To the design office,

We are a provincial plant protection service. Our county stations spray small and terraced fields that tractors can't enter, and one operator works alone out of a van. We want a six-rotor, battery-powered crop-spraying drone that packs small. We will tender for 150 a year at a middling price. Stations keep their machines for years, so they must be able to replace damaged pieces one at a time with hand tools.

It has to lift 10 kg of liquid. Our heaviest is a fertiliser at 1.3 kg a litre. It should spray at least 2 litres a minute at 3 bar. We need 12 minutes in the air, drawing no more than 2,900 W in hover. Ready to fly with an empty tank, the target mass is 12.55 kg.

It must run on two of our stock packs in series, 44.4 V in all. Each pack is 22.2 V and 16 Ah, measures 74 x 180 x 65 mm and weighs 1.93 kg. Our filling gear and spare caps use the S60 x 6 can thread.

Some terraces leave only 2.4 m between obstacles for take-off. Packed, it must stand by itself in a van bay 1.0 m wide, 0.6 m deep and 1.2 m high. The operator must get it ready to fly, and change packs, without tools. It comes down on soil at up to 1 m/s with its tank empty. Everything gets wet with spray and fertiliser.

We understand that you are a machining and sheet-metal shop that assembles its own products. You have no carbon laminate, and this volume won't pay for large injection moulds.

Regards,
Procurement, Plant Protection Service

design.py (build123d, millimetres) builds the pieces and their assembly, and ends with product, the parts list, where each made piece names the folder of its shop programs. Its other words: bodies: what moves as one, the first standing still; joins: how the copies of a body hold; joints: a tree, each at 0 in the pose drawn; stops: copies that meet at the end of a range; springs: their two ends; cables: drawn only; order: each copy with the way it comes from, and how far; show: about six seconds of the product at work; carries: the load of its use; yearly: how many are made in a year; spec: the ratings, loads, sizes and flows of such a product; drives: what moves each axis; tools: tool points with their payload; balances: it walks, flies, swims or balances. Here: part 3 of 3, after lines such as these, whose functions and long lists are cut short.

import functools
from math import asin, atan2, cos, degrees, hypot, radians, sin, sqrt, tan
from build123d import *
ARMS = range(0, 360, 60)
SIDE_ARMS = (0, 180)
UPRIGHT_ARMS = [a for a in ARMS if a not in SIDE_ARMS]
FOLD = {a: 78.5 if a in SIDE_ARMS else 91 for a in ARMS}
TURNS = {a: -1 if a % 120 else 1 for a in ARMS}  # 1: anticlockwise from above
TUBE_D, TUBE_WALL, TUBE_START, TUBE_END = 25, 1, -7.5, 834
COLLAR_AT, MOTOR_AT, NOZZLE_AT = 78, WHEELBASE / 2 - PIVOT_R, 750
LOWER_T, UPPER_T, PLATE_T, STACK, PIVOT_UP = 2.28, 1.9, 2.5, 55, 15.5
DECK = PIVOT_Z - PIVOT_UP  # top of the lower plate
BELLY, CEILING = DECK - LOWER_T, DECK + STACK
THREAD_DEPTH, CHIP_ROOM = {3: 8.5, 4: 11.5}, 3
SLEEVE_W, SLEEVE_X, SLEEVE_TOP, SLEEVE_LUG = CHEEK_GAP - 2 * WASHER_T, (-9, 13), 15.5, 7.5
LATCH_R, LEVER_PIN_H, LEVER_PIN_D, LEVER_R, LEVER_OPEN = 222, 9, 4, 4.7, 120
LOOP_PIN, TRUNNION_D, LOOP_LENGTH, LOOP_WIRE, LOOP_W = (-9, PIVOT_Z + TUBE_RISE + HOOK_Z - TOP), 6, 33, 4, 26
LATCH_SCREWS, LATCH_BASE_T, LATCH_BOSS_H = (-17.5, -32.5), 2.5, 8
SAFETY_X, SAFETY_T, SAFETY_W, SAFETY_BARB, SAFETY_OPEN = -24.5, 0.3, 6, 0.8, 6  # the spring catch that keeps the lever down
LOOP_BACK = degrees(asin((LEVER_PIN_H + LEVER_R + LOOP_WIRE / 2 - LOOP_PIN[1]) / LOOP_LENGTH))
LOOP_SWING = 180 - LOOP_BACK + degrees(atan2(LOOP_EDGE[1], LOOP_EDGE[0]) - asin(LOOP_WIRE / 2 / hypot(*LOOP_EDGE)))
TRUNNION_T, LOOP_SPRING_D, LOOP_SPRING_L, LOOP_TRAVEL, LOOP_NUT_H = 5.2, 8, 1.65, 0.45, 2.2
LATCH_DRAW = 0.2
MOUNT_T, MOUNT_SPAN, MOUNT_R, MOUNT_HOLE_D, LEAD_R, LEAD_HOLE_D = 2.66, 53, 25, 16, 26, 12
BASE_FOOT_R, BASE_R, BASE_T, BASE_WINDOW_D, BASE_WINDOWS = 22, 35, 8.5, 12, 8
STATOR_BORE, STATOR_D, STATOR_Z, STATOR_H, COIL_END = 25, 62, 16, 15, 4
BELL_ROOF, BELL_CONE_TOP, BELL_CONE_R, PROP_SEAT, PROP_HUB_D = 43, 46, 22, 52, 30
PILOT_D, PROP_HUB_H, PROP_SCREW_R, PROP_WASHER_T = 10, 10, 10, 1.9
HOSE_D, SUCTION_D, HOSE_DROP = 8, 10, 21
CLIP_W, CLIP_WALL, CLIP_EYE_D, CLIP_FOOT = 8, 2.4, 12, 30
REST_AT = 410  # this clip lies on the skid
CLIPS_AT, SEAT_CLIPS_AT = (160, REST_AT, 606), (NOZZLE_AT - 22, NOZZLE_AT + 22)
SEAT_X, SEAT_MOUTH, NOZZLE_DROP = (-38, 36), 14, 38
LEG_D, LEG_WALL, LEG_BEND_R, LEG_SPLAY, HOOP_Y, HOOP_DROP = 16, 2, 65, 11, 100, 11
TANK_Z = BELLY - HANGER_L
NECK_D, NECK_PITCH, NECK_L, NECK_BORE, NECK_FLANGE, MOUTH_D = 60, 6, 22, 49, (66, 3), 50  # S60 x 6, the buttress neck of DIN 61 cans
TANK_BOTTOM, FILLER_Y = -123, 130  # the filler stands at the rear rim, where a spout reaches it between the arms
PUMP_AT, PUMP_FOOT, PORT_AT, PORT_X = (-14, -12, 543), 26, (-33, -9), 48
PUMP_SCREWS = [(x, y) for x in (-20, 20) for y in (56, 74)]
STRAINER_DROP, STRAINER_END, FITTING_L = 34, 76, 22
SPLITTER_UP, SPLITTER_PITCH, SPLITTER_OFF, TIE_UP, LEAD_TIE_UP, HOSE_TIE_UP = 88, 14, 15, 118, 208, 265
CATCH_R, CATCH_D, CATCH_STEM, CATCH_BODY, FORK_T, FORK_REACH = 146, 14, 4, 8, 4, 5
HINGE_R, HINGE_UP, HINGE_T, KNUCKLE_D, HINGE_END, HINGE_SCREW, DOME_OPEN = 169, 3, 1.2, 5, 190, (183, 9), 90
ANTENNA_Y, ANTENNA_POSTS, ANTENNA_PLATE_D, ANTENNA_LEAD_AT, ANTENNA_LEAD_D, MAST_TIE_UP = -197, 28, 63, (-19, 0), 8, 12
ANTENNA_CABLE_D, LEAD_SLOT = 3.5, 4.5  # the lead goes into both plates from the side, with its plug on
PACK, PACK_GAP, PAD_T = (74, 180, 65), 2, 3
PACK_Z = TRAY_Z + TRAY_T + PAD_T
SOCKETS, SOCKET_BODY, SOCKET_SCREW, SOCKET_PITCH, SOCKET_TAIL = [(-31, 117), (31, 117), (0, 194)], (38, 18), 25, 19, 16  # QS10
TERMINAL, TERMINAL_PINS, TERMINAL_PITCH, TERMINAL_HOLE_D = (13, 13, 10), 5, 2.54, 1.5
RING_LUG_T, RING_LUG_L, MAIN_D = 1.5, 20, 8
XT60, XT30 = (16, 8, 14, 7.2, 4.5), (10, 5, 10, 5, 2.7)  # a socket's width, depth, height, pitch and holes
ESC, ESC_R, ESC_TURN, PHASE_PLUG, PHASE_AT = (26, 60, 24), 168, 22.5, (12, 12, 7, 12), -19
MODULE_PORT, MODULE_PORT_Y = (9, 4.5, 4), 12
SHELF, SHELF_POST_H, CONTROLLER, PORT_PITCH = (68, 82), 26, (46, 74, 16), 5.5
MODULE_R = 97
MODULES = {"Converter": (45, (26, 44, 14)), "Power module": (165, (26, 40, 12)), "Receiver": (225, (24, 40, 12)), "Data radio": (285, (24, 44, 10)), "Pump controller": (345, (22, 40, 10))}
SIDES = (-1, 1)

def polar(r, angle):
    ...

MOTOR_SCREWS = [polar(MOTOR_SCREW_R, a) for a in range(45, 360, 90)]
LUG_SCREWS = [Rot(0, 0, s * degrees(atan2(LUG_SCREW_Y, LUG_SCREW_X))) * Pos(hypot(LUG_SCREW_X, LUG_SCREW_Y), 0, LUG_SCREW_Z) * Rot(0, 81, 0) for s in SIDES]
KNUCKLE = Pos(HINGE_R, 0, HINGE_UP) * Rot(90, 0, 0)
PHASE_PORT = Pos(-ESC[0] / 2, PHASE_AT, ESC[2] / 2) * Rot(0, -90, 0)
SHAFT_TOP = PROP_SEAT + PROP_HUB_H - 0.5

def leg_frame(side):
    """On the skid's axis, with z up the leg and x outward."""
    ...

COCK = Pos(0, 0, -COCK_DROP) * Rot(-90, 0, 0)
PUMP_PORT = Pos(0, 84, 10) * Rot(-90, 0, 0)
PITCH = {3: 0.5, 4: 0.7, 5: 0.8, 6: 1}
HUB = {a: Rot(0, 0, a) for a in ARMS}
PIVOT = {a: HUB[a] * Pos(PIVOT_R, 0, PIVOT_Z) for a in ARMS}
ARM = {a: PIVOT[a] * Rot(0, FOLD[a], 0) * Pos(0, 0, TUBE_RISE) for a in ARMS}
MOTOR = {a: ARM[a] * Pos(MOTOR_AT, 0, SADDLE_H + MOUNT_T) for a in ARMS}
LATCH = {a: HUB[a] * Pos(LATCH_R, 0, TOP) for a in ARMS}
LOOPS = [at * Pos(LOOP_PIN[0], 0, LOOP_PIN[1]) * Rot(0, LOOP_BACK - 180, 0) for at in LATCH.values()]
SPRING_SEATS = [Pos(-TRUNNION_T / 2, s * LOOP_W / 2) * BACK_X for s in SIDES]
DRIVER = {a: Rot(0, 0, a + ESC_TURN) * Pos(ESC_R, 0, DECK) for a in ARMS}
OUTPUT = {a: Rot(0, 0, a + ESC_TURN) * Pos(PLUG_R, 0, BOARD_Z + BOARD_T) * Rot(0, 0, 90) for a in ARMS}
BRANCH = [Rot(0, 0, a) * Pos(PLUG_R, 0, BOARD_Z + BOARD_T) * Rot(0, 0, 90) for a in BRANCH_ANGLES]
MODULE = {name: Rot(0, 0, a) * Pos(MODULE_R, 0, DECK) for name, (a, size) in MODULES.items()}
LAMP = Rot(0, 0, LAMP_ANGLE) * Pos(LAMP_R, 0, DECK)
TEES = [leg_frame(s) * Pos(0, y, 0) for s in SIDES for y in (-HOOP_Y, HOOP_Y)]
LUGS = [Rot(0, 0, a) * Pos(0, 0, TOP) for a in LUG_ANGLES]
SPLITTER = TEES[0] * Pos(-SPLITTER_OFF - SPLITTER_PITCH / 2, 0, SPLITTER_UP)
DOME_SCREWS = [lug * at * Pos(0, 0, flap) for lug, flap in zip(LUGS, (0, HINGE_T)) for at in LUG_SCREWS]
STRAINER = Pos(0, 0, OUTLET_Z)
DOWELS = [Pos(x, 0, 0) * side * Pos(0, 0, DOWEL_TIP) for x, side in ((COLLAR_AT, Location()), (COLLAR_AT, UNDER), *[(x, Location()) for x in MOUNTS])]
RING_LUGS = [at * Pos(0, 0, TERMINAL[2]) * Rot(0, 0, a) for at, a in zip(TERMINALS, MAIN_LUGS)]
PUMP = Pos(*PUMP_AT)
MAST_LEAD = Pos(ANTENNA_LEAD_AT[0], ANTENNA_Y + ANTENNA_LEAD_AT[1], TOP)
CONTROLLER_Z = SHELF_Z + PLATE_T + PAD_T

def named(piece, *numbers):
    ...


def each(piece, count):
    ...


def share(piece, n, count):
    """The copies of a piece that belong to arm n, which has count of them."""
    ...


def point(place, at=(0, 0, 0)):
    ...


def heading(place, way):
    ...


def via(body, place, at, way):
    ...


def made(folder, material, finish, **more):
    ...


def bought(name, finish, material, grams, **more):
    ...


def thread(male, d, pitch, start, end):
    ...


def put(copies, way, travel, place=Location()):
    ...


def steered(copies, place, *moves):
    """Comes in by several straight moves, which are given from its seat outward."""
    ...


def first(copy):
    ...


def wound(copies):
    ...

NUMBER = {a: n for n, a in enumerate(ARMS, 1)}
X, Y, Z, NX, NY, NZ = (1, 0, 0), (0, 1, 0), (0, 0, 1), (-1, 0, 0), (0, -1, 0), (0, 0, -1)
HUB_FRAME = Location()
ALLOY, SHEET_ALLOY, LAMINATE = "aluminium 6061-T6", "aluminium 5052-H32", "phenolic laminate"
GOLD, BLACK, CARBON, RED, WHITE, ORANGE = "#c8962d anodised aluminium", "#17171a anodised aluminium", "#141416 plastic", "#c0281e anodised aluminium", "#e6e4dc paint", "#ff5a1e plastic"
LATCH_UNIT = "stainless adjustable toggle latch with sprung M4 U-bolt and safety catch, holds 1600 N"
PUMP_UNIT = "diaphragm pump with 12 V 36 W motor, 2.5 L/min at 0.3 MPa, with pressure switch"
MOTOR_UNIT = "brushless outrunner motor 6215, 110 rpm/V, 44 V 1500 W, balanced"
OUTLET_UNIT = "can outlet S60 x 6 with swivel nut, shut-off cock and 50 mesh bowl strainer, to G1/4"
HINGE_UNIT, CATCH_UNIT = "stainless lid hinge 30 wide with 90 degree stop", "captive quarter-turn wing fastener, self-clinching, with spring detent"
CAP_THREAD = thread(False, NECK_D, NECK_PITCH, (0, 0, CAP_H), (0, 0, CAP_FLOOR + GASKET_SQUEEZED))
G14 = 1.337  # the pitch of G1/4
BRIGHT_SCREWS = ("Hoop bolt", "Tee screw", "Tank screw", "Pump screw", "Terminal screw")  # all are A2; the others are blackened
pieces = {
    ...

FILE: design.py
    "Hook collar": made("hook_collar", ALLOY, GOLD),
    "Collar saddle": made("saddle", ALLOY, GOLD),
    "Motor saddle": made("saddle", ALLOY, BLACK),
    "Clamp cap": made("clamp_cap", ALLOY, BLACK),
    "Motor plate": made("motor_plate", SHEET_ALLOY, BLACK),
    "Foot stem": made("foot_stem", ALLOY, WHITE),
    "Foot bar": made("foot_bar", ALLOY, WHITE),
    "Propeller washer": made("propeller_washer", SHEET_ALLOY, BLACK),
    "Hose clip": made("hose_clip", "PA6", "black plastic"),
    "Hoop": made("hoop", ALLOY, "aluminium"),
    "Hoop saddle": made("hoop_saddle", ALLOY, BLACK),
    "Hoop cap": made("hoop_cap", ALLOY, BLACK),
    "Skid tee": made("skid_tee", ALLOY, BLACK),
    "Skid": made("skid", ALLOY, "aluminium"),
    "Tank": made("tank", "HDPE", "#e2a214 plastic"),
    "Hanger": made("hanger", ALLOY, BLACK),
    "Stay": made("stay", ALLOY, BLACK),
    "Gasket": made("gasket", "rubber FKM", "black rubber"),
    "Pump bracket": made("pump_bracket", SHEET_ALLOY, BLACK),
    "Distribution board": made("board", "FR4", "green"),
    "Shelf post": made("shelf_post", ALLOY, RED),
    "Shelf": made("shelf", LAMINATE, CARBON),
    "Controller pad": made("controller_pad", "foam", "dark grey foam"),
    "Battery tray": made("battery_tray", SHEET_ALLOY, BLACK),
    "Battery pad": made("battery_pad", "foam", "dark grey foam"),
    "Antenna plate": made("antenna_plate", LAMINATE, CARBON),
    "Dome lug": made("dome_lug", "PA12", "black plastic"),
    "Dome": made("dome", "ASA", "#d8cc14 plastic"),

    "Latch base": bought(LATCH_UNIT, "#55524a steel", "stainless steel 304", 18, threads=[thread(False, 4, PITCH[4], (x, 0, 0), (x, 0, LATCH_BOSS_H)) for x in LATCH_SCREWS]),
    "Latch lever": bought(LATCH_UNIT, "#55524a steel", "stainless steel 304", 16),
    "Latch loop": bought(LATCH_UNIT, "stainless steel", "stainless steel 304", 12),
    "Latch trunnion": bought(LATCH_UNIT, "stainless steel", "stainless steel 304", 7),
    "Latch spring": bought(LATCH_UNIT, "stainless steel", "stainless spring steel 301", 0.3),
    "Latch catch": bought(LATCH_UNIT, "stainless steel", "stainless spring steel 301", 0.3, flexible=True),
    "Pivot washer": bought("fibre friction washer 6.2 x 15 x 1.5", "#3c3028 plastic", LAMINATE, 0.3),
    "Disc spring": bought("stainless disc spring 15 x 6.2 x 0.7, 1.1 high when free, 660 N at 0.8", "stainless steel", "stainless spring steel 301", 0.8),
    "Arm tube": bought("roll-wrapped carbon tube 25 x 23, cut and drilled", CARBON, "carbon fibre", 98),
    "Dome hinge": bought(HINGE_UNIT, "#1d1d20 stainless steel", "stainless steel 304", 8),
    "Hinge flap": bought(HINGE_UNIT, "#1d1d20 stainless steel", "stainless steel 304", 7),
    "Catch body": bought(CATCH_UNIT, "stainless steel", "stainless steel 304", 6),
    "Dome catch": bought(CATCH_UNIT, "black plastic", "PA6", 3),
    "Grommet": bought("rubber grommet for a 23 mm hole", "black rubber", "rubber EPDM", 1),
    "Lead grommet": bought("rubber cable bush for a 12 mm hole", "black rubber", "rubber EPDM", 0.8),
    "Mast grommet": bought("split rubber grommet for an 8 mm hole", "black rubber", "rubber EPDM", 0.4),
    "Chafe tape": bought("cloth tape 15 mm", "#c9a486 fabric", "fabric", 0.3),
    "Motor base": bought(MOTOR_UNIT, BLACK, ALLOY, 45, threads=[thread(False, 4, PITCH[4], (x, y, 0), (x, y, BASE_T)) for x, y in MOTOR_SCREWS]),
    "Stator": bought(MOTOR_UNIT, "copper", "copper", 150),
    "Magnet ring": bought(MOTOR_UNIT, "blackened steel", "steel", 115),
    "Bell": bought(MOTOR_UNIT, BLACK, ALLOY, 30, threads=[thread(False, 3, PITCH[3], (s * PROP_SCREW_R, 0, PROP_SEAT), (s * PROP_SCREW_R, 0, BELL_ROOF)) for s in SIDES]),
    "Motor shaft": bought(MOTOR_UNIT, "stainless steel", "stainless steel 420", 15, threads=[thread(False, 4, PITCH[4], (0, 0, SHAFT_TOP), (0, 0, SHAFT_TOP - THREAD_DEPTH[4]))]),
    "Propeller CCW": bought("carbon propeller 26 x 8.5 inch, anticlockwise", "#1c1d1f plastic", "carbon fibre", 68),
    "Propeller CW": bought("carbon propeller 26 x 8.5 inch, clockwise", "#1c1d1f plastic", "carbon fibre", 68),
    "Nozzle seat": bought("push-in nozzle seat for 8 mm hose, with anti-drip valve", "black plastic", "PA6", 10, threads=[thread(False, 8, 1, (0, 0, HOSE_DROP - NOZZLE_DROP), (0, 0, HOSE_DROP - NOZZLE_DROP + 8))]),
    "Nozzle": bought("spray nozzle 110 degrees, 1.2 L/min at 0.3 MPa", "#f03c14 plastic", "acetal (POM)", 7, threads=[thread(True, 8, 1, (0, 0, 6), (0, 0, 0))]),
    "Seat plug": bought("blanking plug for an 8 mm push-in mouth", "#c0281e plastic", "acetal (POM)", 1),
    "Skid cap": bought("rubber foot for 12 mm tube", "black rubber", "rubber EPDM", 3),
    "Tank washer": bought("stainless penny washer 4.3 x 20 x 1.5", "stainless steel", "stainless steel 304", 3.5),
    "Tank neck": bought("spin-weld neck S60 x 6 for a 50 mm hole", "#e2a214 plastic", "HDPE", 18, threads=[thread(True, NECK_D, NECK_PITCH, (0, 0, NECK_L), (0, 0, NECK_FLANGE[1]))]),
    "Filler cap": bought("vented can cap S60 x 6", "#a8561e plastic", "HDPE", 26, threads=[CAP_THREAD]),
    "Outlet cap": bought(OUTLET_UNIT, "#a8561e plastic", "PP", 24, threads=[CAP_THREAD]),
    "Strainer": bought(OUTLET_UNIT, "black plastic", "PP", 50, threads=[thread(False, 13, G14, (STRAINER_END, 0, -STRAINER_DROP), (STRAINER_END - 11, 0, -STRAINER_DROP))]),
    "Cock": bought(OUTLET_UNIT, "black plastic", "PP", 3),
    "Pump bush": bought("rubber isolating bush 12 x 2 for a 7 mm hole", "black rubber", "rubber EPDM", 0.3),
    "Suction fitting": bought("push-in fitting G1/4 for 10 mm hose", "#1446b4 plastic", "acetal (POM)", 5, threads=[thread(True, 13, G14, (0, 0, -8), (0, 0, 0))]),
    "Delivery fitting": bought("push-in fitting G1/4 for 8 mm hose", "#1446b4 plastic", "acetal (POM)", 5, threads=[thread(True, 13, G14, (0, 0, -8), (0, 0, 0))]),
    "Pump motor": bought(PUMP_UNIT, "black paint", "steel", 190, threads=[thread(False, 4, 0.7, (x, y, PUMP_FOOT), (x, y, PUMP_FOOT - 7)) for x, y in PUMP_SCREWS]),
    "Pump rotor": bought(PUMP_UNIT, "copper", "steel", 120),
    "Pump head": bought(PUMP_UNIT, "#d9d4bc plastic", "PP", 100, threads=[thread(False, 13, G14, (s * PORT_X, *PORT_AT), (s * (PORT_X - 11), *PORT_AT)) for s in SIDES]),
    "Pressure switch": bought(PUMP_UNIT, "black plastic", "PA6", 30),
    "Splitter": bought("push-in Y-piece for 8 mm hose", "#d8402a plastic", "acetal (POM)", 10),
    "Splitter tie": bought("cable tie 4 x 150", "black plastic", "PA6", 0.5, flexible=True),
    "Lead tie": bought("cable tie 4 x 100", "black plastic", "PA6", 0.4, flexible=True),
    "Hose tie": bought("cable tie 4 x 100", "black plastic", "PA6", 0.4, flexible=True),
    "Mast tie": bought("cable tie 4 x 100, white", "white plastic", "PA6", 0.3, flexible=True),
    "Standoff": bought("nylon spacer 3.2 x 6 x 8", "black plastic", "PA6", 0.2),
    "Output socket": bought("XT60 board socket 60 A", "#e8b414 plastic", "brass C360", 4),
    "Output plug": bought("XT60 plug 60 A", "#e8b414 plastic", "PA6", 3),
    "Branch socket": bought("XT30 board socket 15 A", "#e8b414 plastic", "brass C360", 1.5),
    "Branch plug": bought("XT30 plug 15 A", "#e8b414 plastic", "PA6", 1),
    "Phase plug": bought("keyed three-pole plug 40 A with crimped snap-in contacts for 14 AWG", "#e8b414 plastic", "PA6", 4),
    "Main terminal": bought("press-fit power terminal M6, 25 pins, 250 A", "#c8c8c8 steel", "brass C360", 12, threads=[thread(False, 6, PITCH[6], (0, 0, TERMINAL[2]), (0, 0, 0.5))]),
    "Main lug": bought("crimped ring lug M6 for 6 AWG", "#c8c8c8 steel", "copper", 4),
    "Terminal washer": bought("stainless conical contact washer NF E 25-511 Z6, 12 x 6.1 x 1.2, 1.85 high when free", "stainless steel", "stainless spring steel 301", 0.8),
    "Panel socket": bought("QS10 anti-spark panel socket with brass M3 nuts, 180 A, 300 A peak", "black plastic", "PA6", 30, threads=[thread(False, 3, 0.5, (s * SOCKET_SCREW, 0, 0), (s * SOCKET_SCREW, 0, -4)) for s in SIDES]),
    "Battery plug": bought("QS10 anti-spark plug 180 A, 300 A peak", "black plastic", "PA6", 25),
    "Arming plug": bought("QS10 anti-spark loop plug 180 A, 300 A peak", "#c0281e plastic", "PA6", 32),
    "Flight controller": bought("flight controller 5 V 3 W with gyroscopes, accelerometers and barometer", "aluminium", ALLOY, 75),
    "Speed controller": bought("brushless speed controller 60 A, 12 cells, with current limit and stall cut-out, sealed, with heat sink", "#0f5a3c plastic", ALLOY, 58),
    "Converter": bought("step-down converter 60 V to 12 V 5 A", "aluminium", ALLOY, 28),
    "Power module": bought("power module 60 V to 5 V 3 A with voltage sensing", "black plastic", "ABS", 20),
    "Receiver": bought("radio control receiver 2.4 GHz 5 V", "black plastic", "ABS", 12),
    "Data radio": bought("data radio 5 V 0.5 W", "black plastic", "ABS", 16),
    "Pump controller": bought("brushed motor controller 12 V 10 A", "black plastic", "ABS", 14),
    "Status lamp": bought("status lamp 5 V 1 W", "white plastic", "PC", 8),
    "Antenna": bought("satellite antenna with compass 5 V", "black plastic", "ABS", 35),
    "Battery": bought("lithium polymer pack 6S 22.2 V 16 Ah 15 C with protection and thermistor", "#2a2d33 plastic", "PET", 1930),
    "Battery strap": bought("hook-and-loop strap 20 x 500", "black fabric", "fabric", 8, flexible=True),
    "Transport strap": bought("hook-and-loop strap 18 x 300", "#15151c fabric", "fabric", 5, flexible=True),
    "Lug insert": {"bought": "INSERT M3x4"},
    "Tray post": {"bought": "STANDOFF M3x10"},
    "Hinge nut": {"bought": "CLINCH M3"},
    "Cheek dowel": {"bought": "ISO2338 3x8", "material": "stainless steel 304", "finish": "stainless steel"},
    "Clamp dowel": {"bought": "ISO2338 3x6", "material": "stainless steel 304", "finish": "stainless steel"},
    "Hanger stud": {"bought": "ROD M4x20", "material": "stainless steel 304", "finish": "stainless steel"},
    "Pump washer": {"bought": "ISO7089 M4", "finish": "stainless steel"},
    "Pivot nut": {"bought": "ISO7040 M5", "finish": "stainless steel"},
    "Nut washer": {"bought": "ISO7089 M6", "finish": "stainless steel"},
    **{name: {"bought": "ISO10511 M3", "finish": "stainless steel"} for name in ("Foot nut", "Tee nut", "Strap nut", "Clip nut")},
    **{name: {"bought": size, "material": "stainless steel 304", "finish": "stainless steel" if name in BRIGHT_SCREWS else "#1d1d20 stainless steel"} for size, names in {
        "ISO7380 M3x5": ["Root screw"],
        "ISO7380 M3x6": ["Socket screw", "Hinge screw", "Dome screw"],
        "ISO7380 M3x8": ["Upper screw", "Shelf screw", "Mast screw", "Tray screw"],
        "ISO7380 M3x10": ["Lower screw", "Strap screw"],
        "ISO7380 M3x20": ["Board screw"],
        "ISO7380 M4x10": ["Motor screw", "Shaft screw", "Latch screw"],
        "ISO7380 M4x12": ["Pump screw"],
        "ISO7380 M6x10": ["Terminal screw"],
        "ISO4762 M3x20": ["Pinch screw", "Propeller screw", "Hoop bolt"],
        "ISO4762 M3x25": ["Collar screw", "Clip screw"],
        "ISO4762 M3x30": ["Clamp screw", "Tee screw"],
        "ISO4762 M3x35": ["Foot screw"],
        "ISO4762 M4x12": ["Hanger screw", "Tank screw"]}.items() for name in names},
}

bodies = {"frame": ["Lower plate-1"]}
joins, joints, stops, springs, drives, cables, hinge_steps, arm_groups, arm_steps, propeller_steps = ([] for _ in range(10))
CLIP_COUNT = len(CLIPS_AT + SEAT_CLIPS_AT)

for a, n in NUMBER.items():
    one = {piece: f"{piece}-{n}" for piece in pieces}
    tube, place, axis = one["Arm tube"], ARM[a], heading(HUB[a], Y)
    propeller = f"Propeller {'CCW' if TURNS[a] > 0 else 'CW'}-{(n + 1) // 2}"
    saddles, caps, cheeks, washers, discs = (share(piece, n, 2) for piece in ("Motor saddle", "Clamp cap", "Cheek", "Pivot washer", "Disc spring"))
    dowels, dowelled = share("Clamp dowel", n, len(DOWELS)), [one["Hook collar"], one["Collar saddle"], *saddles]
    side = SIDE_ARMS.index(a) + 1 if a in SIDE_ARMS else 0
    clips, clip_screws, clip_nuts = (share(piece, side, CLIP_COUNT) if side else [] for piece in ("Hose clip", "Clip screw", "Clip nut"))
    nozzle = [f"Nozzle seat-{side}", f"Nozzle-{side}", f"Seat plug-{side}"] if side else []
    tapes = [one["Chafe tape"]] + ([] if side else named("Chafe tape", len(ARMS) + 1 + UPRIGHT_ARMS.index(a)))

    bodies[f"arm {n}"] = [one[piece] for piece in ("Arm tube", "Root sleeve", "Pinch screw", "Root screw", "Grommet", "Lead grommet", "Hook collar", "Collar saddle", "Motor plate", "Foot stem", "Foot bar", "Foot screw", "Foot nut",
                                                   "Motor base", "Stator")] + saddles + caps + dowels + clips + clip_screws + clip_nuts + nozzle + tapes + share("Collar screw", n, 2) + share("Clamp screw", n, 4) + share("Motor screw", n, 4)
    bodies[f"rotor {n}"] = [one[piece] for piece in ("Bell", "Magnet ring", "Motor shaft", "Propeller washer", "Shaft screw")] + [propeller] + share("Propeller screw", n, 2)
    bodies[f"catch {n}"], bodies[f"lever {n}"], bodies[f"loop {n}"], bodies[f"draw {n}"] = [one["Latch catch"]], [one["Latch lever"]], [one["Latch trunnion"], *share("Latch spring", n, 2)], [one["Latch loop"]]
    springs += [{"copy": copy, "from": [f"loop {n}", point(LOOPS[n - 1] * seat)], "to": [f"draw {n}", point(LOOPS[n - 1] * seat, (0, 0, LOOP_SPRING_L))]} for copy, seat in zip(share("Latch spring", n, 2), SPRING_SEATS)]

    joins += [[copy, tube, "clamp"] for copy in (one["Root sleeve"], one["Hook collar"], one["Collar saddle"], *saddles, *caps)]
    joins += [[copy, tube, "glue"] for copy in tapes] + [[clip, tube, "clamp"] for clip in clips] + [[clip, nozzle[0], "clamp"] for clip in clips[len(CLIPS_AT):]] + [[plug, nozzle[0], "press"] for plug in nozzle[2:]]
    joins += [[one["Grommet"], one["Root sleeve"], "press"], [one["Lead grommet"], tube, "press"], [one["Foot bar"], one["Foot stem"], "weld"],  # TIG
              *[[dowel, seat, "press"] for dowel, seat in zip(dowels + share("Cheek dowel", n, 2), dowelled + cheeks)], [one["Phase plug"], one["Speed controller"], "press"],
              [one["Speed controller"], "Lower plate-1", "glue"], [one["Output socket"], "Distribution board-1", "solder"], [one["Output plug"], one["Output socket"], "press"]]

    # Raised, the arm is drawn onto the horns by its latch's springs, and the lever stays shut past centre and under its catch.
    # Unlatched, it sinks against the washers' drag of 4 N m, stops short of its heel, and stays where the hand leaves it.
    joints += [
        {"name": f"fold {n}", "type": "hinge", "on": "frame", "moves": f"arm {n}", "at": point(PIVOT[a]), "axis": heading(HUB[a], NY), "range": [0, FOLD[a]], "lifted": True, "holds_by": [washers[0], one["Root sleeve"]]},
        {"name": f"rotor {n}", "type": "hinge", "on": f"arm {n}", "moves": f"rotor {n}", "at": point(MOTOR[a]), "axis": heading(place, (0, 0, TURNS[a])), "after": {f"fold {n}": FOLD[a]}},
        {"name": f"catch {n}", "type": "hinge", "on": "frame", "moves": f"catch {n}", "at": point(LATCH[a], (SAFETY_X - SAFETY_T, 0, LATCH_BASE_T)), "axis": heading(HUB[a], NY), "range": [0, SAFETY_OPEN],
         "flexes": one["Latch catch"]},
        {"name": f"lever {n}", "type": "hinge", "on": "frame", "moves": f"lever {n}", "at": point(LATCH[a], (0, 0, LEVER_PIN_H)), "axis": axis, "range": [0, LEVER_OPEN], "holds_by": "hand",
         "after": {f"catch {n}": SAFETY_OPEN}},
        {"name": f"loop {n}", "type": "hinge", "on": f"lever {n}", "moves": f"loop {n}", "at": point(LATCH[a], (LOOP_PIN[0], 0, LOOP_PIN[1])), "axis": axis, "range": [0, round(LOOP_SWING, 1)], "holds_by": "hand"},
        {"name": f"draw {n}", "type": "slide", "on": f"loop {n}", "moves": f"draw {n}", "at": point(LOOPS[n - 1]), "axis": heading(LOOPS[n - 1], X), "range": [0, LOOP_TRAVEL], "after": {f"loop {n}": 90}}]
    stops += [{"joint": f"fold {n}", "at": FOLD[a], "between": [one["Hook collar"], cheeks[0]]},
              {"joint": f"fold {n}", "at": 0, "between": [clips[CLIPS_AT.index(REST_AT)], f"Skid-{3 - side}"] if side else [one["Root sleeve"], "Lower plate-1"]},
              {"joint": f"lever {n}", "at": LEVER_OPEN, "between": [one["Latch lever"], one["Latch base"]]},
              {"joint": f"draw {n}", "at": 0, "between": [one["Latch loop"], one["Latch trunnion"]]}]
    # 0.087 N m an ampere; at full throttle on full packs the motor would take 33 A at 4500 rpm, so its controller is set to 32 A
    drives.append({"joint": f"rotor {n}", "by": [one["Stator"], one["Magnet ring"]], "rated": 1.4, "peak": 2.8, "speed": 27000})

    # The hinge is threaded onto its pin, which lines up the cheeks before their dowels go into the plate; its springs go on once the tube is in.
    hinge_steps += [
        {"group": f"hinge {n}", "steps": [
            first(one["Pivot pin"]), *[put(copy, NY, 62, HUB[a]) for copy in (cheeks[1], washers[1], one["Root sleeve"], one["Pinch screw"], washers[0], cheeks[0])],
            put(one["Grommet"], NX, 10, place), put(share("Cheek dowel", n, 2), NZ, 10)]},
        put(f"@hinge {n}", Z, 20)]
    arm_groups += [
        {"group": f"motor {n}", "steps": [{"put": [one[piece] for piece in ("Motor base", "Stator", "Magnet ring", "Bell", "Motor shaft")]},
                                          put(one["Motor plate"], NZ, 10, place), put(share("Motor screw", n, 4), NZ, 14, place)]},
        *[{"group": f"clamp {n}.{k}", "steps": [first(seat), put(dowel, NZ, 20, place * at)]} for k, (seat, dowel, at) in enumerate(zip(dowelled, dowels, DOWELS), 1)],
        {"group": f"foot {n}", "steps": [first(one["Foot stem"]), put(one["Foot bar"], X, 20, place)]},
        *([{"group": f"nozzle {n}", "steps": [first(nozzle[0]), put(nozzle[1], NZ, 10, place), put(clips[-2], NX, 25, place), put(clips[-1], X, 25, place), put(nozzle[2], X, 16, place)]}] if side else []),
        {"group": f"arm {n}", "steps": [
            first(tube), *[put(clip, X, TUBE_END - x + CLIP_W, place) for clip, x in zip(clips, CLIPS_AT)], *([put(f"@nozzle {n}", X, TUBE_END - NOZZLE_AT + 45, place), put(clip_screws, NZ, 28, place), put(clip_nuts, Z, 10, place)] if side else []), wound(tapes),
            put(caps, NZ, 20, place), *[put(f"@clamp {n}.{k}", Z, 20, place) for k in (3, 4)], put(one["Lead grommet"], Z, 10, place), put(f"@motor {n}", Z, 20, place), put(share("Clamp screw", n, 4), Z, 33, place),
            put(f"@foot {n}", X, 45, place), put(one["Foot screw"], (0, -TURNS[a], 0), 38, place), put(one["Foot nut"], (0, TURNS[a], 0), 10, place)]}]
    aside = (0, -46 if a == 60 else 46, 0)  # round the tube, clear of the filler
    arm_steps += [put(f"@arm {n}", X, 35, place), put(one["Root screw"], Z, 8, place), *[put(copy, NY, 14, HUB[a]) for copy in (*discs, one["Nut washer"], one["Pivot nut"])],
                  put(f"@clamp {n}.1", Z, 20, place), steered(f"@clamp {n}.2", place, (0, 0, -15), aside, (0, 0, 80)),
                  steered(share("Collar screw", n, 2), place, (0, 0, -28), aside, (0, 0, 110))]
    propeller_steps += [put(propeller, Z, 15, place), put(one["Propeller washer"], Z, 10, place), put([one["Shaft screw"], *share("Propeller screw", n, 2)], Z, 23, place)]

bodies["pump rotor"] = ["Pump rotor-1"]
joints.append({"name": "pump", "type": "hinge", "on": "frame", "moves": "pump rotor", "at": list(PUMP_AT), "axis": list(Y)})
drives.append({"joint": "pump", "by": ["Pump motor-1", "Pump rotor-1"], "rated": 0.07, "peak": 0.12, "speed": 21000})  # the converter's 5 A set the peak

# For a change of packs the catch is given a quarter turn, and the dome swings up and rests on its hinge's stop.
bodies["dome"] = ["Dome-1", "Hinge flap-1", *each("Dome lug", 2), *each("Lug insert", 4), *each("Dome screw", 4)]
bodies["dome catch"], bodies["cock"] = ["Dome catch-1"], ["Cock-1"]
joints += [
    {"name": "dome catch", "type": "hinge", "on": "frame", "moves": "dome catch", "at": point(LUGS[0], (CATCH_R, 0, 0)), "axis": list(Z), "range": [0, 90], "holds_by": ["Catch body-1", "Dome catch-1"]},
    {"name": "dome", "type": "hinge", "on": "frame", "moves": "dome", "at": point(LUGS[1] * KNUCKLE), "axis": heading(LUGS[1], Y), "range": [0, DOME_OPEN], "holds_by": "hand", "after": {"dome catch": 90}},
    {"name": "cock", "type": "hinge", "on": "frame", "moves": "cock", "at": point(STRAINER * COCK), "axis": list(Y), "range": [0, 90], "holds_by": ["Strainer-1", "Cock-1"]}]
stops += [{"joint": "dome", "at": 0, "between": ["Dome lug-1", "Upper plate-1"]}, {"joint": "dome", "at": DOME_OPEN, "between": ["Hinge flap-1", "Dome hinge-1"]}]

joins += [
    *[[tee, f"Skid-{k // 2 + 1}", "clamp"] for k, tee in enumerate(each("Skid tee", 4))], *[[cap, f"Skid-{k // 2 + 1}", "press"] for k, cap in enumerate(each("Skid cap", 4))],
    *[[cap, f"Hoop-{k % 2 + 1}", "clamp"] for k, cap in enumerate(each("Hoop cap", 4))],
    *[[neck, "Tank-1", "weld"] for neck in each("Tank neck", 2)],
    # Modules, speed controllers and antenna sit on adhesive pads, which peel off
    *[[f"{name}-1", "Lower plate-1", "glue"] for name in (*MODULES, "Status lamp")],
    ["Controller pad-1", "Shelf-1", "glue"], ["Flight controller-1", "Controller pad-1", "glue"], ["Battery pad-1", "Battery tray-1", "glue"], ["Antenna-1", "Antenna plate-1", "glue"],
    ["Mast grommet-1", "Upper plate-1", "press"], ["Mast grommet-2", "Antenna plate-1", "press"], *[[f"Branch socket-{n}", "Distribution board-1", "solder"] for n in (1, 2)],
    # All plugs hold by their sprung contacts and pull out by hand
    *[[f"Branch plug-{n}", f"Branch socket-{n}", "press"] for n in (1, 2)], *[[plug, socket, "press"] for plug, socket in zip([*each("Battery plug", 2), "Arming plug-1"], each("Panel socket", 3))],
    # The knurled inserts are set with heat
    *[[insert, f"Dome lug-{k // 2 + 1}", "press"] for k, insert in enumerate(each("Lug insert", 4))],
    *[[copy, "Upper plate-1", "press"] for copy in (*each("Tray post", 4), *each("Hinge nut", 2), "Catch body-1")], *[[copy, "Distribution board-1", "press"] for copy in each("Main terminal", 2)],
    *[[strap, copy, "tie"] for strap in each("Battery strap", 2) for copy in ("Battery tray-1", *each("Battery", 2))],
    ["Splitter tie-1", "Hoop-2", "tie"], ["Splitter tie-1", "Splitter-1", "tie"], ["Lead tie-1", "Hoop-1", "tie"], ["Hose tie-1", "Hoop-2", "tie"], ["Mast tie-1", "Antenna post-1", "tie"]]

# Supply rails
#   44.4 V, 66 A in hover, 160 A at full throttle and 192 A for the first seconds on full packs (which give 240 A): two 6S packs in series through
#     the arming plug, by QS10 plugs and 6 AWG leads to the M6 terminals of the distribution board, which is laid out for 200 A.
#     This rail has no fuse, since one that opened would stop all six rotors: the packs' protection clears a short, and each speed controller limits its own current.
#     Pulling the arming plug cuts every drive; in flight the transmitter's stop command does.
#   44.4 V, limited to 32 A each: board to speed controllers 1 to 6, XT60 and 12 AWG; controller to its rotor's stator, three 14 AWG phases through the tube.
#     The phases end in crimped contacts, which pass through the tube one by one and snap into their keyed plug. Each signal lead is a sleeved pair or more, drawn as one
#   12 V, 3 A: board (fuse that breaks 1500 A, XT30) to converter, to pump controller, to the pump's motor and pressure switch by two 18 AWG leads, plugged at both ends.
#   5 V, 2 A: board (a like fuse, XT30) to power module, to the flight controller, which feeds antenna and compass, receiver, data radio and lamp.
# Signals: flight controller to each speed controller; receiver to pump controller. The rotors have no brakes or encoders.
PHASE_D, POWER_D, BRANCH_D, SIGNAL_D, PUMP_LEAD_D = 3.5, 4, 2.2, 2, 2.4
POLES = ((-1, "red rubber"), (1, "black rubber"))


def cable(d, finish, *through):
    cables.append({"d": d, "finish": finish, "through": list(through)})


def on_deck(r, angle, up, way):
    """A point between the plates; way is given outward, anticlockwise and up."""
    return via("frame", Rot(0, 0, angle), (r, 0, DECK + up), way)


def controller_port(end, k):
    return via("frame", HUB_FRAME, (k * PORT_PITCH, end * (CONTROLLER[1] / 2 - 3), CONTROLLER_Z + CONTROLLER[2] / 2), (0, end, 0))


def module_port(name, end, x=0, way=NZ):
    return via("frame", MODULE[name], (x, end * MODULE_PORT_Y, MODULES[name][1][2] - MODULE_PORT[2]), way)


for a, n in NUMBER.items():
    for k, finish in enumerate(("red rubber", "black rubber", "#b01e50 rubber")):
        u, v = polar(2.2, 120 * k)
        cable(PHASE_D, finish, via("frame", DRIVER[a] * PHASE_PORT, (u, v, PHASE_PLUG[3]), Z), via("frame", HUB[a], (106 - 2 * v, 16, DECK + 26 + u), (0, -1, 0.4)),
              via("frame", HUB[a], (126, -2 * v, DECK + 38 + u), (1, 0, 0.3)), via(f"arm {n}", ARM[a], (SLEEVE_X[0] - 2, -v, -u), X), via(f"arm {n}", ARM[a], (30, -v, -u), X),
              via(f"arm {n}", ARM[a], (MOTOR_AT - LEAD_R - 14 + u, -v, -u), X), via(f"arm {n}", ARM[a], (MOTOR_AT - LEAD_R + u, -v, 14 - u), Z), via(f"arm {n}", MOTOR[a], (u - LEAD_R, -v, STATOR_Z - COIL_END), Z))
    for s, finish in POLES:
        cable(POWER_D, finish, via("frame", OUTPUT[a], (XT60[3] / 2 * s, 0, XT60[2] + 8), Z), via("frame", OUTPUT[a], (XT60[3] / 2 * s, -16, XT60[2] + 24), NY), via("frame", DRIVER[a], (-ESC[0] / 2, 8 + 3 * s, 12), X))
    end, k = {0: (1, 3), 60: (1, 0), 120: (1, -3), 180: (-1, -3), 240: (-1, 0), 300: (-1, 3)}[a]
    cable(SIGNAL_D, "white rubber", controller_port(end, k), on_deck(105, a + ESC_TURN + 8, 34, (1, 0, -0.6)), via("frame", DRIVER[a], (-ESC[0] / 2, 20, 12), X))

CUP_R, CUP_Z = MAIN_D / 2 + 1, CEILING + 6 - SOCKET_TAIL - MAIN_D / 2 - 3
for (x, y), pack, lug in zip(SOCKETS, SIDES, RING_LUGS[::-1]):
    pole = pack * SOCKET_PITCH / 2
    for s, finish in POLES:
        cable(MAIN_D, finish, via("frame", HUB_FRAME, (x + s * SOCKET_PITCH / 2, PACK[1] / 2, PACK_Z + 40), Y), via("frame", HUB_FRAME, (x + s * SOCKET_PITCH / 2, y, CEILING + 22), NZ))
    cable(MAIN_D, POLES[pack < 0][1], via("frame", lug, (RING_LUG_L, 0, MAIN_D / 2 + 0.5), X), via("frame", Pos(x - pole, y, CUP_Z) * Rot(*lug.orientation), (-CUP_R, 0, 0), X))
    cable(MAIN_D, "red rubber", via("frame", HUB_FRAME, (x + pole, y + CUP_R, CUP_Z), Y), via("frame", HUB_FRAME, (pole, SOCKETS[2][1] - CUP_R, CUP_Z), Y))

for at, name in zip(BRANCH, ("Converter", "Power module")):
    for s, finish in POLES:
        cable(BRANCH_D, finish, via("frame", at, (XT30[3] / 2 * s, 0, XT30[2] + 6), Z), via("frame", at, (XT30[3] / 2 * s, -16, XT30[2] + 20), NY), module_port(name, 1, 1.5 * s))
for s, finish in POLES:
    cable(BRANCH_D, finish, module_port("Converter", -1, 1.5 * s, Z), on_deck(MODULE_R - 8 + 2 * s, 15, 28, NY), module_port("Pump controller", 1, 1.5 * s))
    cable(PUMP_LEAD_D, ("#b01e50 rubber", "black rubber")[s > 0], via("frame", MODULE["Pump controller"], (MODULES["Pump controller"][1][0] / 2 - MODULE_PORT[2], 1.5 * s, 5), X), on_deck(192, 345 + s / 2, 8, X),
          via("frame", HUB_FRAME, (206 + 1.5 * s, -54, DECK - 25), NZ), via("frame", HUB_FRAME, (186 + 1.5 * s, -68, DECK - 90), (-0.1, -0.3, -1)),
          via("frame", TEES[2], (-11.5, 1.4 * s, LEAD_TIE_UP), NZ), via("frame", HUB_FRAME, (150, -70, 630 + 1.5 * s), (-0.6, 0.5, -0.7)),
          via("frame", PUMP, (112, 70, 30 + 1.5 * s), (-0.5, 0.8, -0.2)), via("frame", PUMP, (35, 122, 14 + 1.5 * s), NX), via("frame", PUMP * PUMP_PORT, (1.5 * s, 0, -MODULE_PORT[2]), NZ))
cable(SIGNAL_D, "black rubber", controller_port(1, -2), on_deck(80, 150, 40, (0.5, 0.8, -0.5)), module_port("Power module", -1))
cable(SIGNAL_D, "black rubber", controller_port(-1, -2), module_port("Receiver", 1))
cable(SIGNAL_D, "black rubber", controller_port(-1, 2), module_port("Data radio", -1))
cable(SIGNAL_D, "black rubber", controller_port(1, -1), on_deck(110, 93, 24, (1, 0, -0.5)), via("frame", LAMP, (-5, 0, 12), X))
cable(SIGNAL_D, "white rubber", module_port("Receiver", -1, way=Z), on_deck(88, 250, 26, Y), on_deck(88, 305, 26, Y), module_port("Pump controller", -1))
cable(ANTENNA_CABLE_D, "black rubber", controller_port(-1, -1), via("frame", HUB_FRAME, (-14, -165, DECK + 36), NY), via("frame", MAST_LEAD, (0, 0, -7), Z), via("frame", MAST_LEAD, (0, 0, MAST_TIE_UP + 2), Z),
      via("frame", MAST_LEAD, (-7, 0, 33), Z), via("frame", MAST_LEAD, (0, 0, STACK - 5), Z), via("frame", MAST_LEAD, (0, 0, STACK + PLATE_T + 4), Z))

# Hoses: strainer to pump, pump to splitter, splitter to each side arm's nozzle. The loops under the hub are free, and pay out as the arms rise.
cable(SUCTION_D, "#1446b4 plastic", via("frame", STRAINER, (STRAINER_END + 8, 0, -STRAINER_DROP), X), via("frame", STRAINER, (STRAINER_END + FITTING_L, 0, -STRAINER_DROP), X),
      via("frame", HUB_FRAME, (138, -22, 578), (0, -0.5, -1)), via("frame", PUMP, (105, *PORT_AT), NX), via("frame", PUMP, (PORT_X + 8, *PORT_AT), NX))
cable(HOSE_D, ORANGE, via("frame", PUMP, (-PORT_X - 8, *PORT_AT), NX), via("frame", PUMP, (-PORT_X - FITTING_L - 5, *PORT_AT), NX), via("frame", HUB_FRAME, (-150, 30, 528), (-0.5, 1, 0)),
      via("frame", SPLITTER, (0, 0, -6), Z), via("frame", SPLITTER, (0, 0, 10), Z))
HOSE_WAYS = {180: [((-158, 104, 710), (0.15, 0, 1)), ((-150, 104, 785), Z), ((-152, 60, 832), (-0.2, -1, 0))],
             0: [((-150, 98, 665), (1, 0.1, 0.35)), ((-60, 110, 682), (1, 0.1, 0.1)), ((110, 122, 700), (1, -0.1, 0.2)), (point(TEES[3], (-(LEG_D + HOSE_D) / 2, 0, HOSE_TIE_UP)), heading(TEES[3], Z)),
                 ((144, 82, 838), (-0.3, -0.6, 0.8)), ((146, 46, 860), (0.3, -1, 0)), ((170, 10, 815), (0.35, -0.3, -1))]}
for a, s in zip(SIDE_ARMS, SIDES):
    arm = f"arm {NUMBER[a]}"
    cable(HOSE_D, ORANGE, *[via("frame", SPLITTER, (s * SPLITTER_PITCH / 2, 0, z), Z) for z in (30, 42)], *[via("frame", HUB_FRAME, at, way) for at, way in HOSE_WAYS[a]],
          *[via(arm, ARM[a], (x, 0, -HOSE_DROP), X) for x in (CLIPS_AT[0] - CLIP_W, *CLIPS_AT[1:], NOZZLE_AT + SEAT_X[0] + 12)])

FORK_SLIDE = FORK_REACH + CATCH_STEM / 2 + 0.5  # until the lug's fork is off the catch
order = [
    first("Lower plate-1"), *hinge_steps, put(each("Spacer", 12), Z, 20), put(each("Lower screw", 36), NZ, 14),
    put(each("Standoff", 4), Z, 12),
    {"group": "board", "steps": [first("Distribution board-1"), put(each("Output socket", 6) + each("Branch socket", 2) + each("Main terminal", 2), Z, 10)]}, put("@board", Z, 60),
    put(each("Shelf post", 4), Z, 20), put(each("Board screw", 4), NZ, 23),
    *[{"group": f"skid {n}", "steps": [first(f"Skid-{n}"), *[put(f"Skid tee-{2 * n - k}", (0, 1 - 2 * k, 0) if n == 2 else (0, 2 * k - 1, 0), 140) for k in (0, 1)],
                                       *[put(f"Skid cap-{2 * n - k}", (0, 1 - 2 * k, 0), 22) for k in (0, 1)]]} for n in (1, 2)],
    put(each("Hoop saddle", 4), NZ, 12), put(each("Hoop", 2), NZ, 20), put(each("Hoop cap", 4), NZ, 12), put(each("Hoop bolt", 8), Z, 23),
    *[step for n, s in zip((1, 2), SIDES) for step in (put(f"@skid {n}", NZ, 26, leg_frame(s)), put(share("Tee screw", n, 4), X, 33, leg_frame(s)), put(share("Tee nut", n, 4), NX, 12, leg_frame(s)))],
    put(each("Hanger", 4), NZ, 12), put(each("Hanger stud", 4), Z, 15), put(each("Stay", 4), Z, 12),
    {"group": "pump", "steps": [{"put": ["Pump motor-1", "Pump rotor-1", "Pump head-1", "Pressure switch-1"]}, put("Delivery fitting-1", NX, 12), put("Suction fitting-2", X, 12)]},
    {"group": "cradle", "steps": [first("Pump bracket-1"), put(share("Pump bush", 1, 4), NZ, 6), put(share("Pump bush", 2, 4), Z, 6), put("@pump", NZ, 35), put(each("Pump washer", 4), Z, 6), put(each("Pump screw", 4), Z, 15)]},
    {"group": "outlet", "steps": [{"put": ["Strainer-1", "Outlet cap-1", "Cock-1"]}, put("Suction fitting-1", X, 12), put("Gasket-2", Z, 22)]},
    {"group": "filler", "steps": [first("Filler cap-1"), put("Gasket-1", NZ, 25)]},
    {"group": "tank", "steps": [first("Tank-1"), put("Tank neck-1", Z, 8), put("Tank neck-2", NZ, 8), put("@filler", Z, 22), put("@outlet", NZ, 22)]},
    put("@tank", NZ, 400), put("@cradle", NZ, 120), put(each("Tank washer", 4), NZ, 90), put(each("Tank screw", 4), NZ, 90),
    put("Splitter-1", Y, 30), wound(["Splitter tie-1", "Lead tie-1", "Hose tie-1"]),
    *arm_groups, *arm_steps,
    put(each("Speed controller", 6) + [f"{name}-1" for name in (*MODULES, "Status lamp")], Z, 60), put(each("Output plug", 6) + each("Branch plug", 2), Z, 12),
    *[put(f"Phase plug-{n}", NX, 8, DRIVER[a]) for a, n in NUMBER.items()],
    put("Shelf-1", Z, 25), put(each("Shelf screw", 4), Z, 11), put("Controller pad-1", Z, 20), put("Flight controller-1", Z, 20),
    put("Transport strap-1", Z, 200), put("Strap screw-1", Z, 13), put("Strap nut-1", NZ, 10),
    {"group": "top", "steps": [
        first("Upper plate-1"), put([*each("Tray post", 4), *each("Hinge nut", 2)], NZ, 12), put(["Catch body-1", "Dome catch-1"], NZ, 12),
        *[put([f"Latch {part}-{n}" for part in ("base", "lever", "loop", "trunnion", "catch")] + share("Latch spring", n, 2), Z, 10) for n in NUMBER.values()], put(each("Latch screw", 12), NZ, 13),
        put(each("Panel socket", 3), NZ, 10), put(each("Socket screw", 6), Z, 9),
        put(each("Antenna post", 4), Z, 10), put(named("Mast screw", 1, 2, 3, 4), NZ, 11), put("Antenna plate-1", Z, 10), put(named("Mast screw", 5, 6, 7, 8), Z, 11),
        put(each("Mast grommet", 2), Z, 10), put("Antenna-1", Z, 10), wound(["Mast tie-1"])]},
    put("@top", Z, 30), put(each("Upper screw", 36) + each("Hanger screw", 4), Z, 15),
    # The main leads come with the sockets, and are screwed to the board through the opening.
    put(each("Main lug", 2), Z, 8), put(each("Terminal washer", 2), Z, 8), put(each("Terminal screw", 2), Z, 14),
    put("Battery tray-1", Z, 20), put(each("Tray screw", 4), Z, 11), put("Battery pad-1", Z, 15),
    put(each("Battery", 2), Z, 20), wound(each("Battery strap", 2)), put(each("Battery plug", 2), Z, 14),
    *[{"group": f"lug {n}", "steps": [first(f"Dome lug-{n}"), *[put(f"Lug insert-{2 * n - 1 + k}", Z, 8, LUGS[n - 1] * LUG_SCREWS[k]) for k in (0, 1)]]} for n in (1, 2)],
    {"group": "dome", "steps": [first("Dome-1"), put("@lug 1", NZ, 25), put("@lug 2", NZ, 25), put(["Dome hinge-1", "Hinge flap-1"], X, 10, LUGS[1]),
                                *[put(f"Dome screw-{k}", Z, 9, at) for k, at in enumerate(DOME_SCREWS, 1)]]},
    steered("@dome", LUGS[0], (FORK_SLIDE, 0, 0), (0, 0, 10), (-FORK_SLIDE, 0, 0), (0, 0, 150)), put(each("Hinge screw", 2), Z, 9),
    *propeller_steps, put("Arming plug-1", Z, 14)]


def flow(bar, bore, start, end):
    return {"of": "water", "bar": bar, "bore": bore, "in": start, "out": end}


# The passages between the hoses: tank to suction hose, through the pump, and through each nozzle
flows = [{**flow(0, 5, [0, 0, round(TANK_Z + TANK_BOTTOM, 1)], point(STRAINER, (STRAINER_END + 4, 0, -STRAINER_DROP))), "open": {"cock": 0}, "shut": {"cock": 90}},
         flow(3, 5, point(PUMP, (PORT_X + 4, *PORT_AT)), point(PUMP, (-PORT_X - 4, *PORT_AT))),
         *[flow(3, 1, point(ARM[a], (NOZZLE_AT + SEAT_X[0] + 8, 0, -HOSE_DROP)), point(ARM[a], (NOZZLE_AT, 0, -NOZZLE_DROP - 25))) for a in SIDE_ARMS]]


def latches(lever):
    """Every lever open by so many degrees, with its loop's bar at the height of the hook, and drawn out where the hook holds it."""
    x, z = polar(hypot(LOOP_PIN[0], LOOP_PIN[1] - LEVER_PIN_H), degrees(atan2(LOOP_PIN[1] - LEVER_PIN_H, LOOP_PIN[0])) - lever)
    drop = LOOP_PIN[1] - LEVER_PIN_H - z
    draw = max(hypot(LOOP_PIN[0] + LOOP_LENGTH + LATCH_DRAW - x, drop) - LOOP_LENGTH, 0)
    loop = 180 - LOOP_BACK - lever - degrees(asin(drop / (LOOP_LENGTH + draw)))
    return {name: value for n in NUMBER.values() for name, value in ((f"lever {n}", lever), (f"loop {n}", round(loop, 1)), (f"draw {n}", round(draw, 2)))}


def catches(angle):
    return {f"catch {n}": angle for n in NUMBER.values()}


product = {
    "name": "Six-rotor crop spraying drone",
    "yearly": 150,
    "pieces": pieces,
    "bodies": bodies,
    "joins": joins,
    "joints": joints,
    "stops": stops,
    "drives": drives,
    "springs": springs,
    "cables": cables,
    "order": order,
    "balances": True,
    "tools": [{"on": "Tank-1", "at": [0, 0, TANK_Z - 50], "payload_kg": 10}],  # what it lifts: the tank's 7.7 litres of liquid fertiliser at 1.3 kg a litre
    "carries": [{"on": ["Tank-1"], "newtons": 100}],
    "show": [{"move": catches(SAFETY_OPEN), "seconds": 0.15}, {"move": {**{f"fold {n}": FOLD[a] for a, n in NUMBER.items()}, **{f"lever {n}": 110 for n in NUMBER.values()}}, "seconds": 2},
             {"move": latches(110), "seconds": 0.4}, *[{"move": latches(lever), "seconds": 0.08} for lever in (85, 65, 48, 32, 22, 16, 10, 5, 0)], {"move": catches(0), "seconds": 0.1},
             {"move": {**{f"rotor {n}": 2160 for n in NUMBER.values()}, "pump": 2160}, "seconds": 3, "steady": True}],
    "spec": {"grams": 12550, "volts": 44.4, "watts": 2900, "run_hours": 0.2, "flows": flows},
}
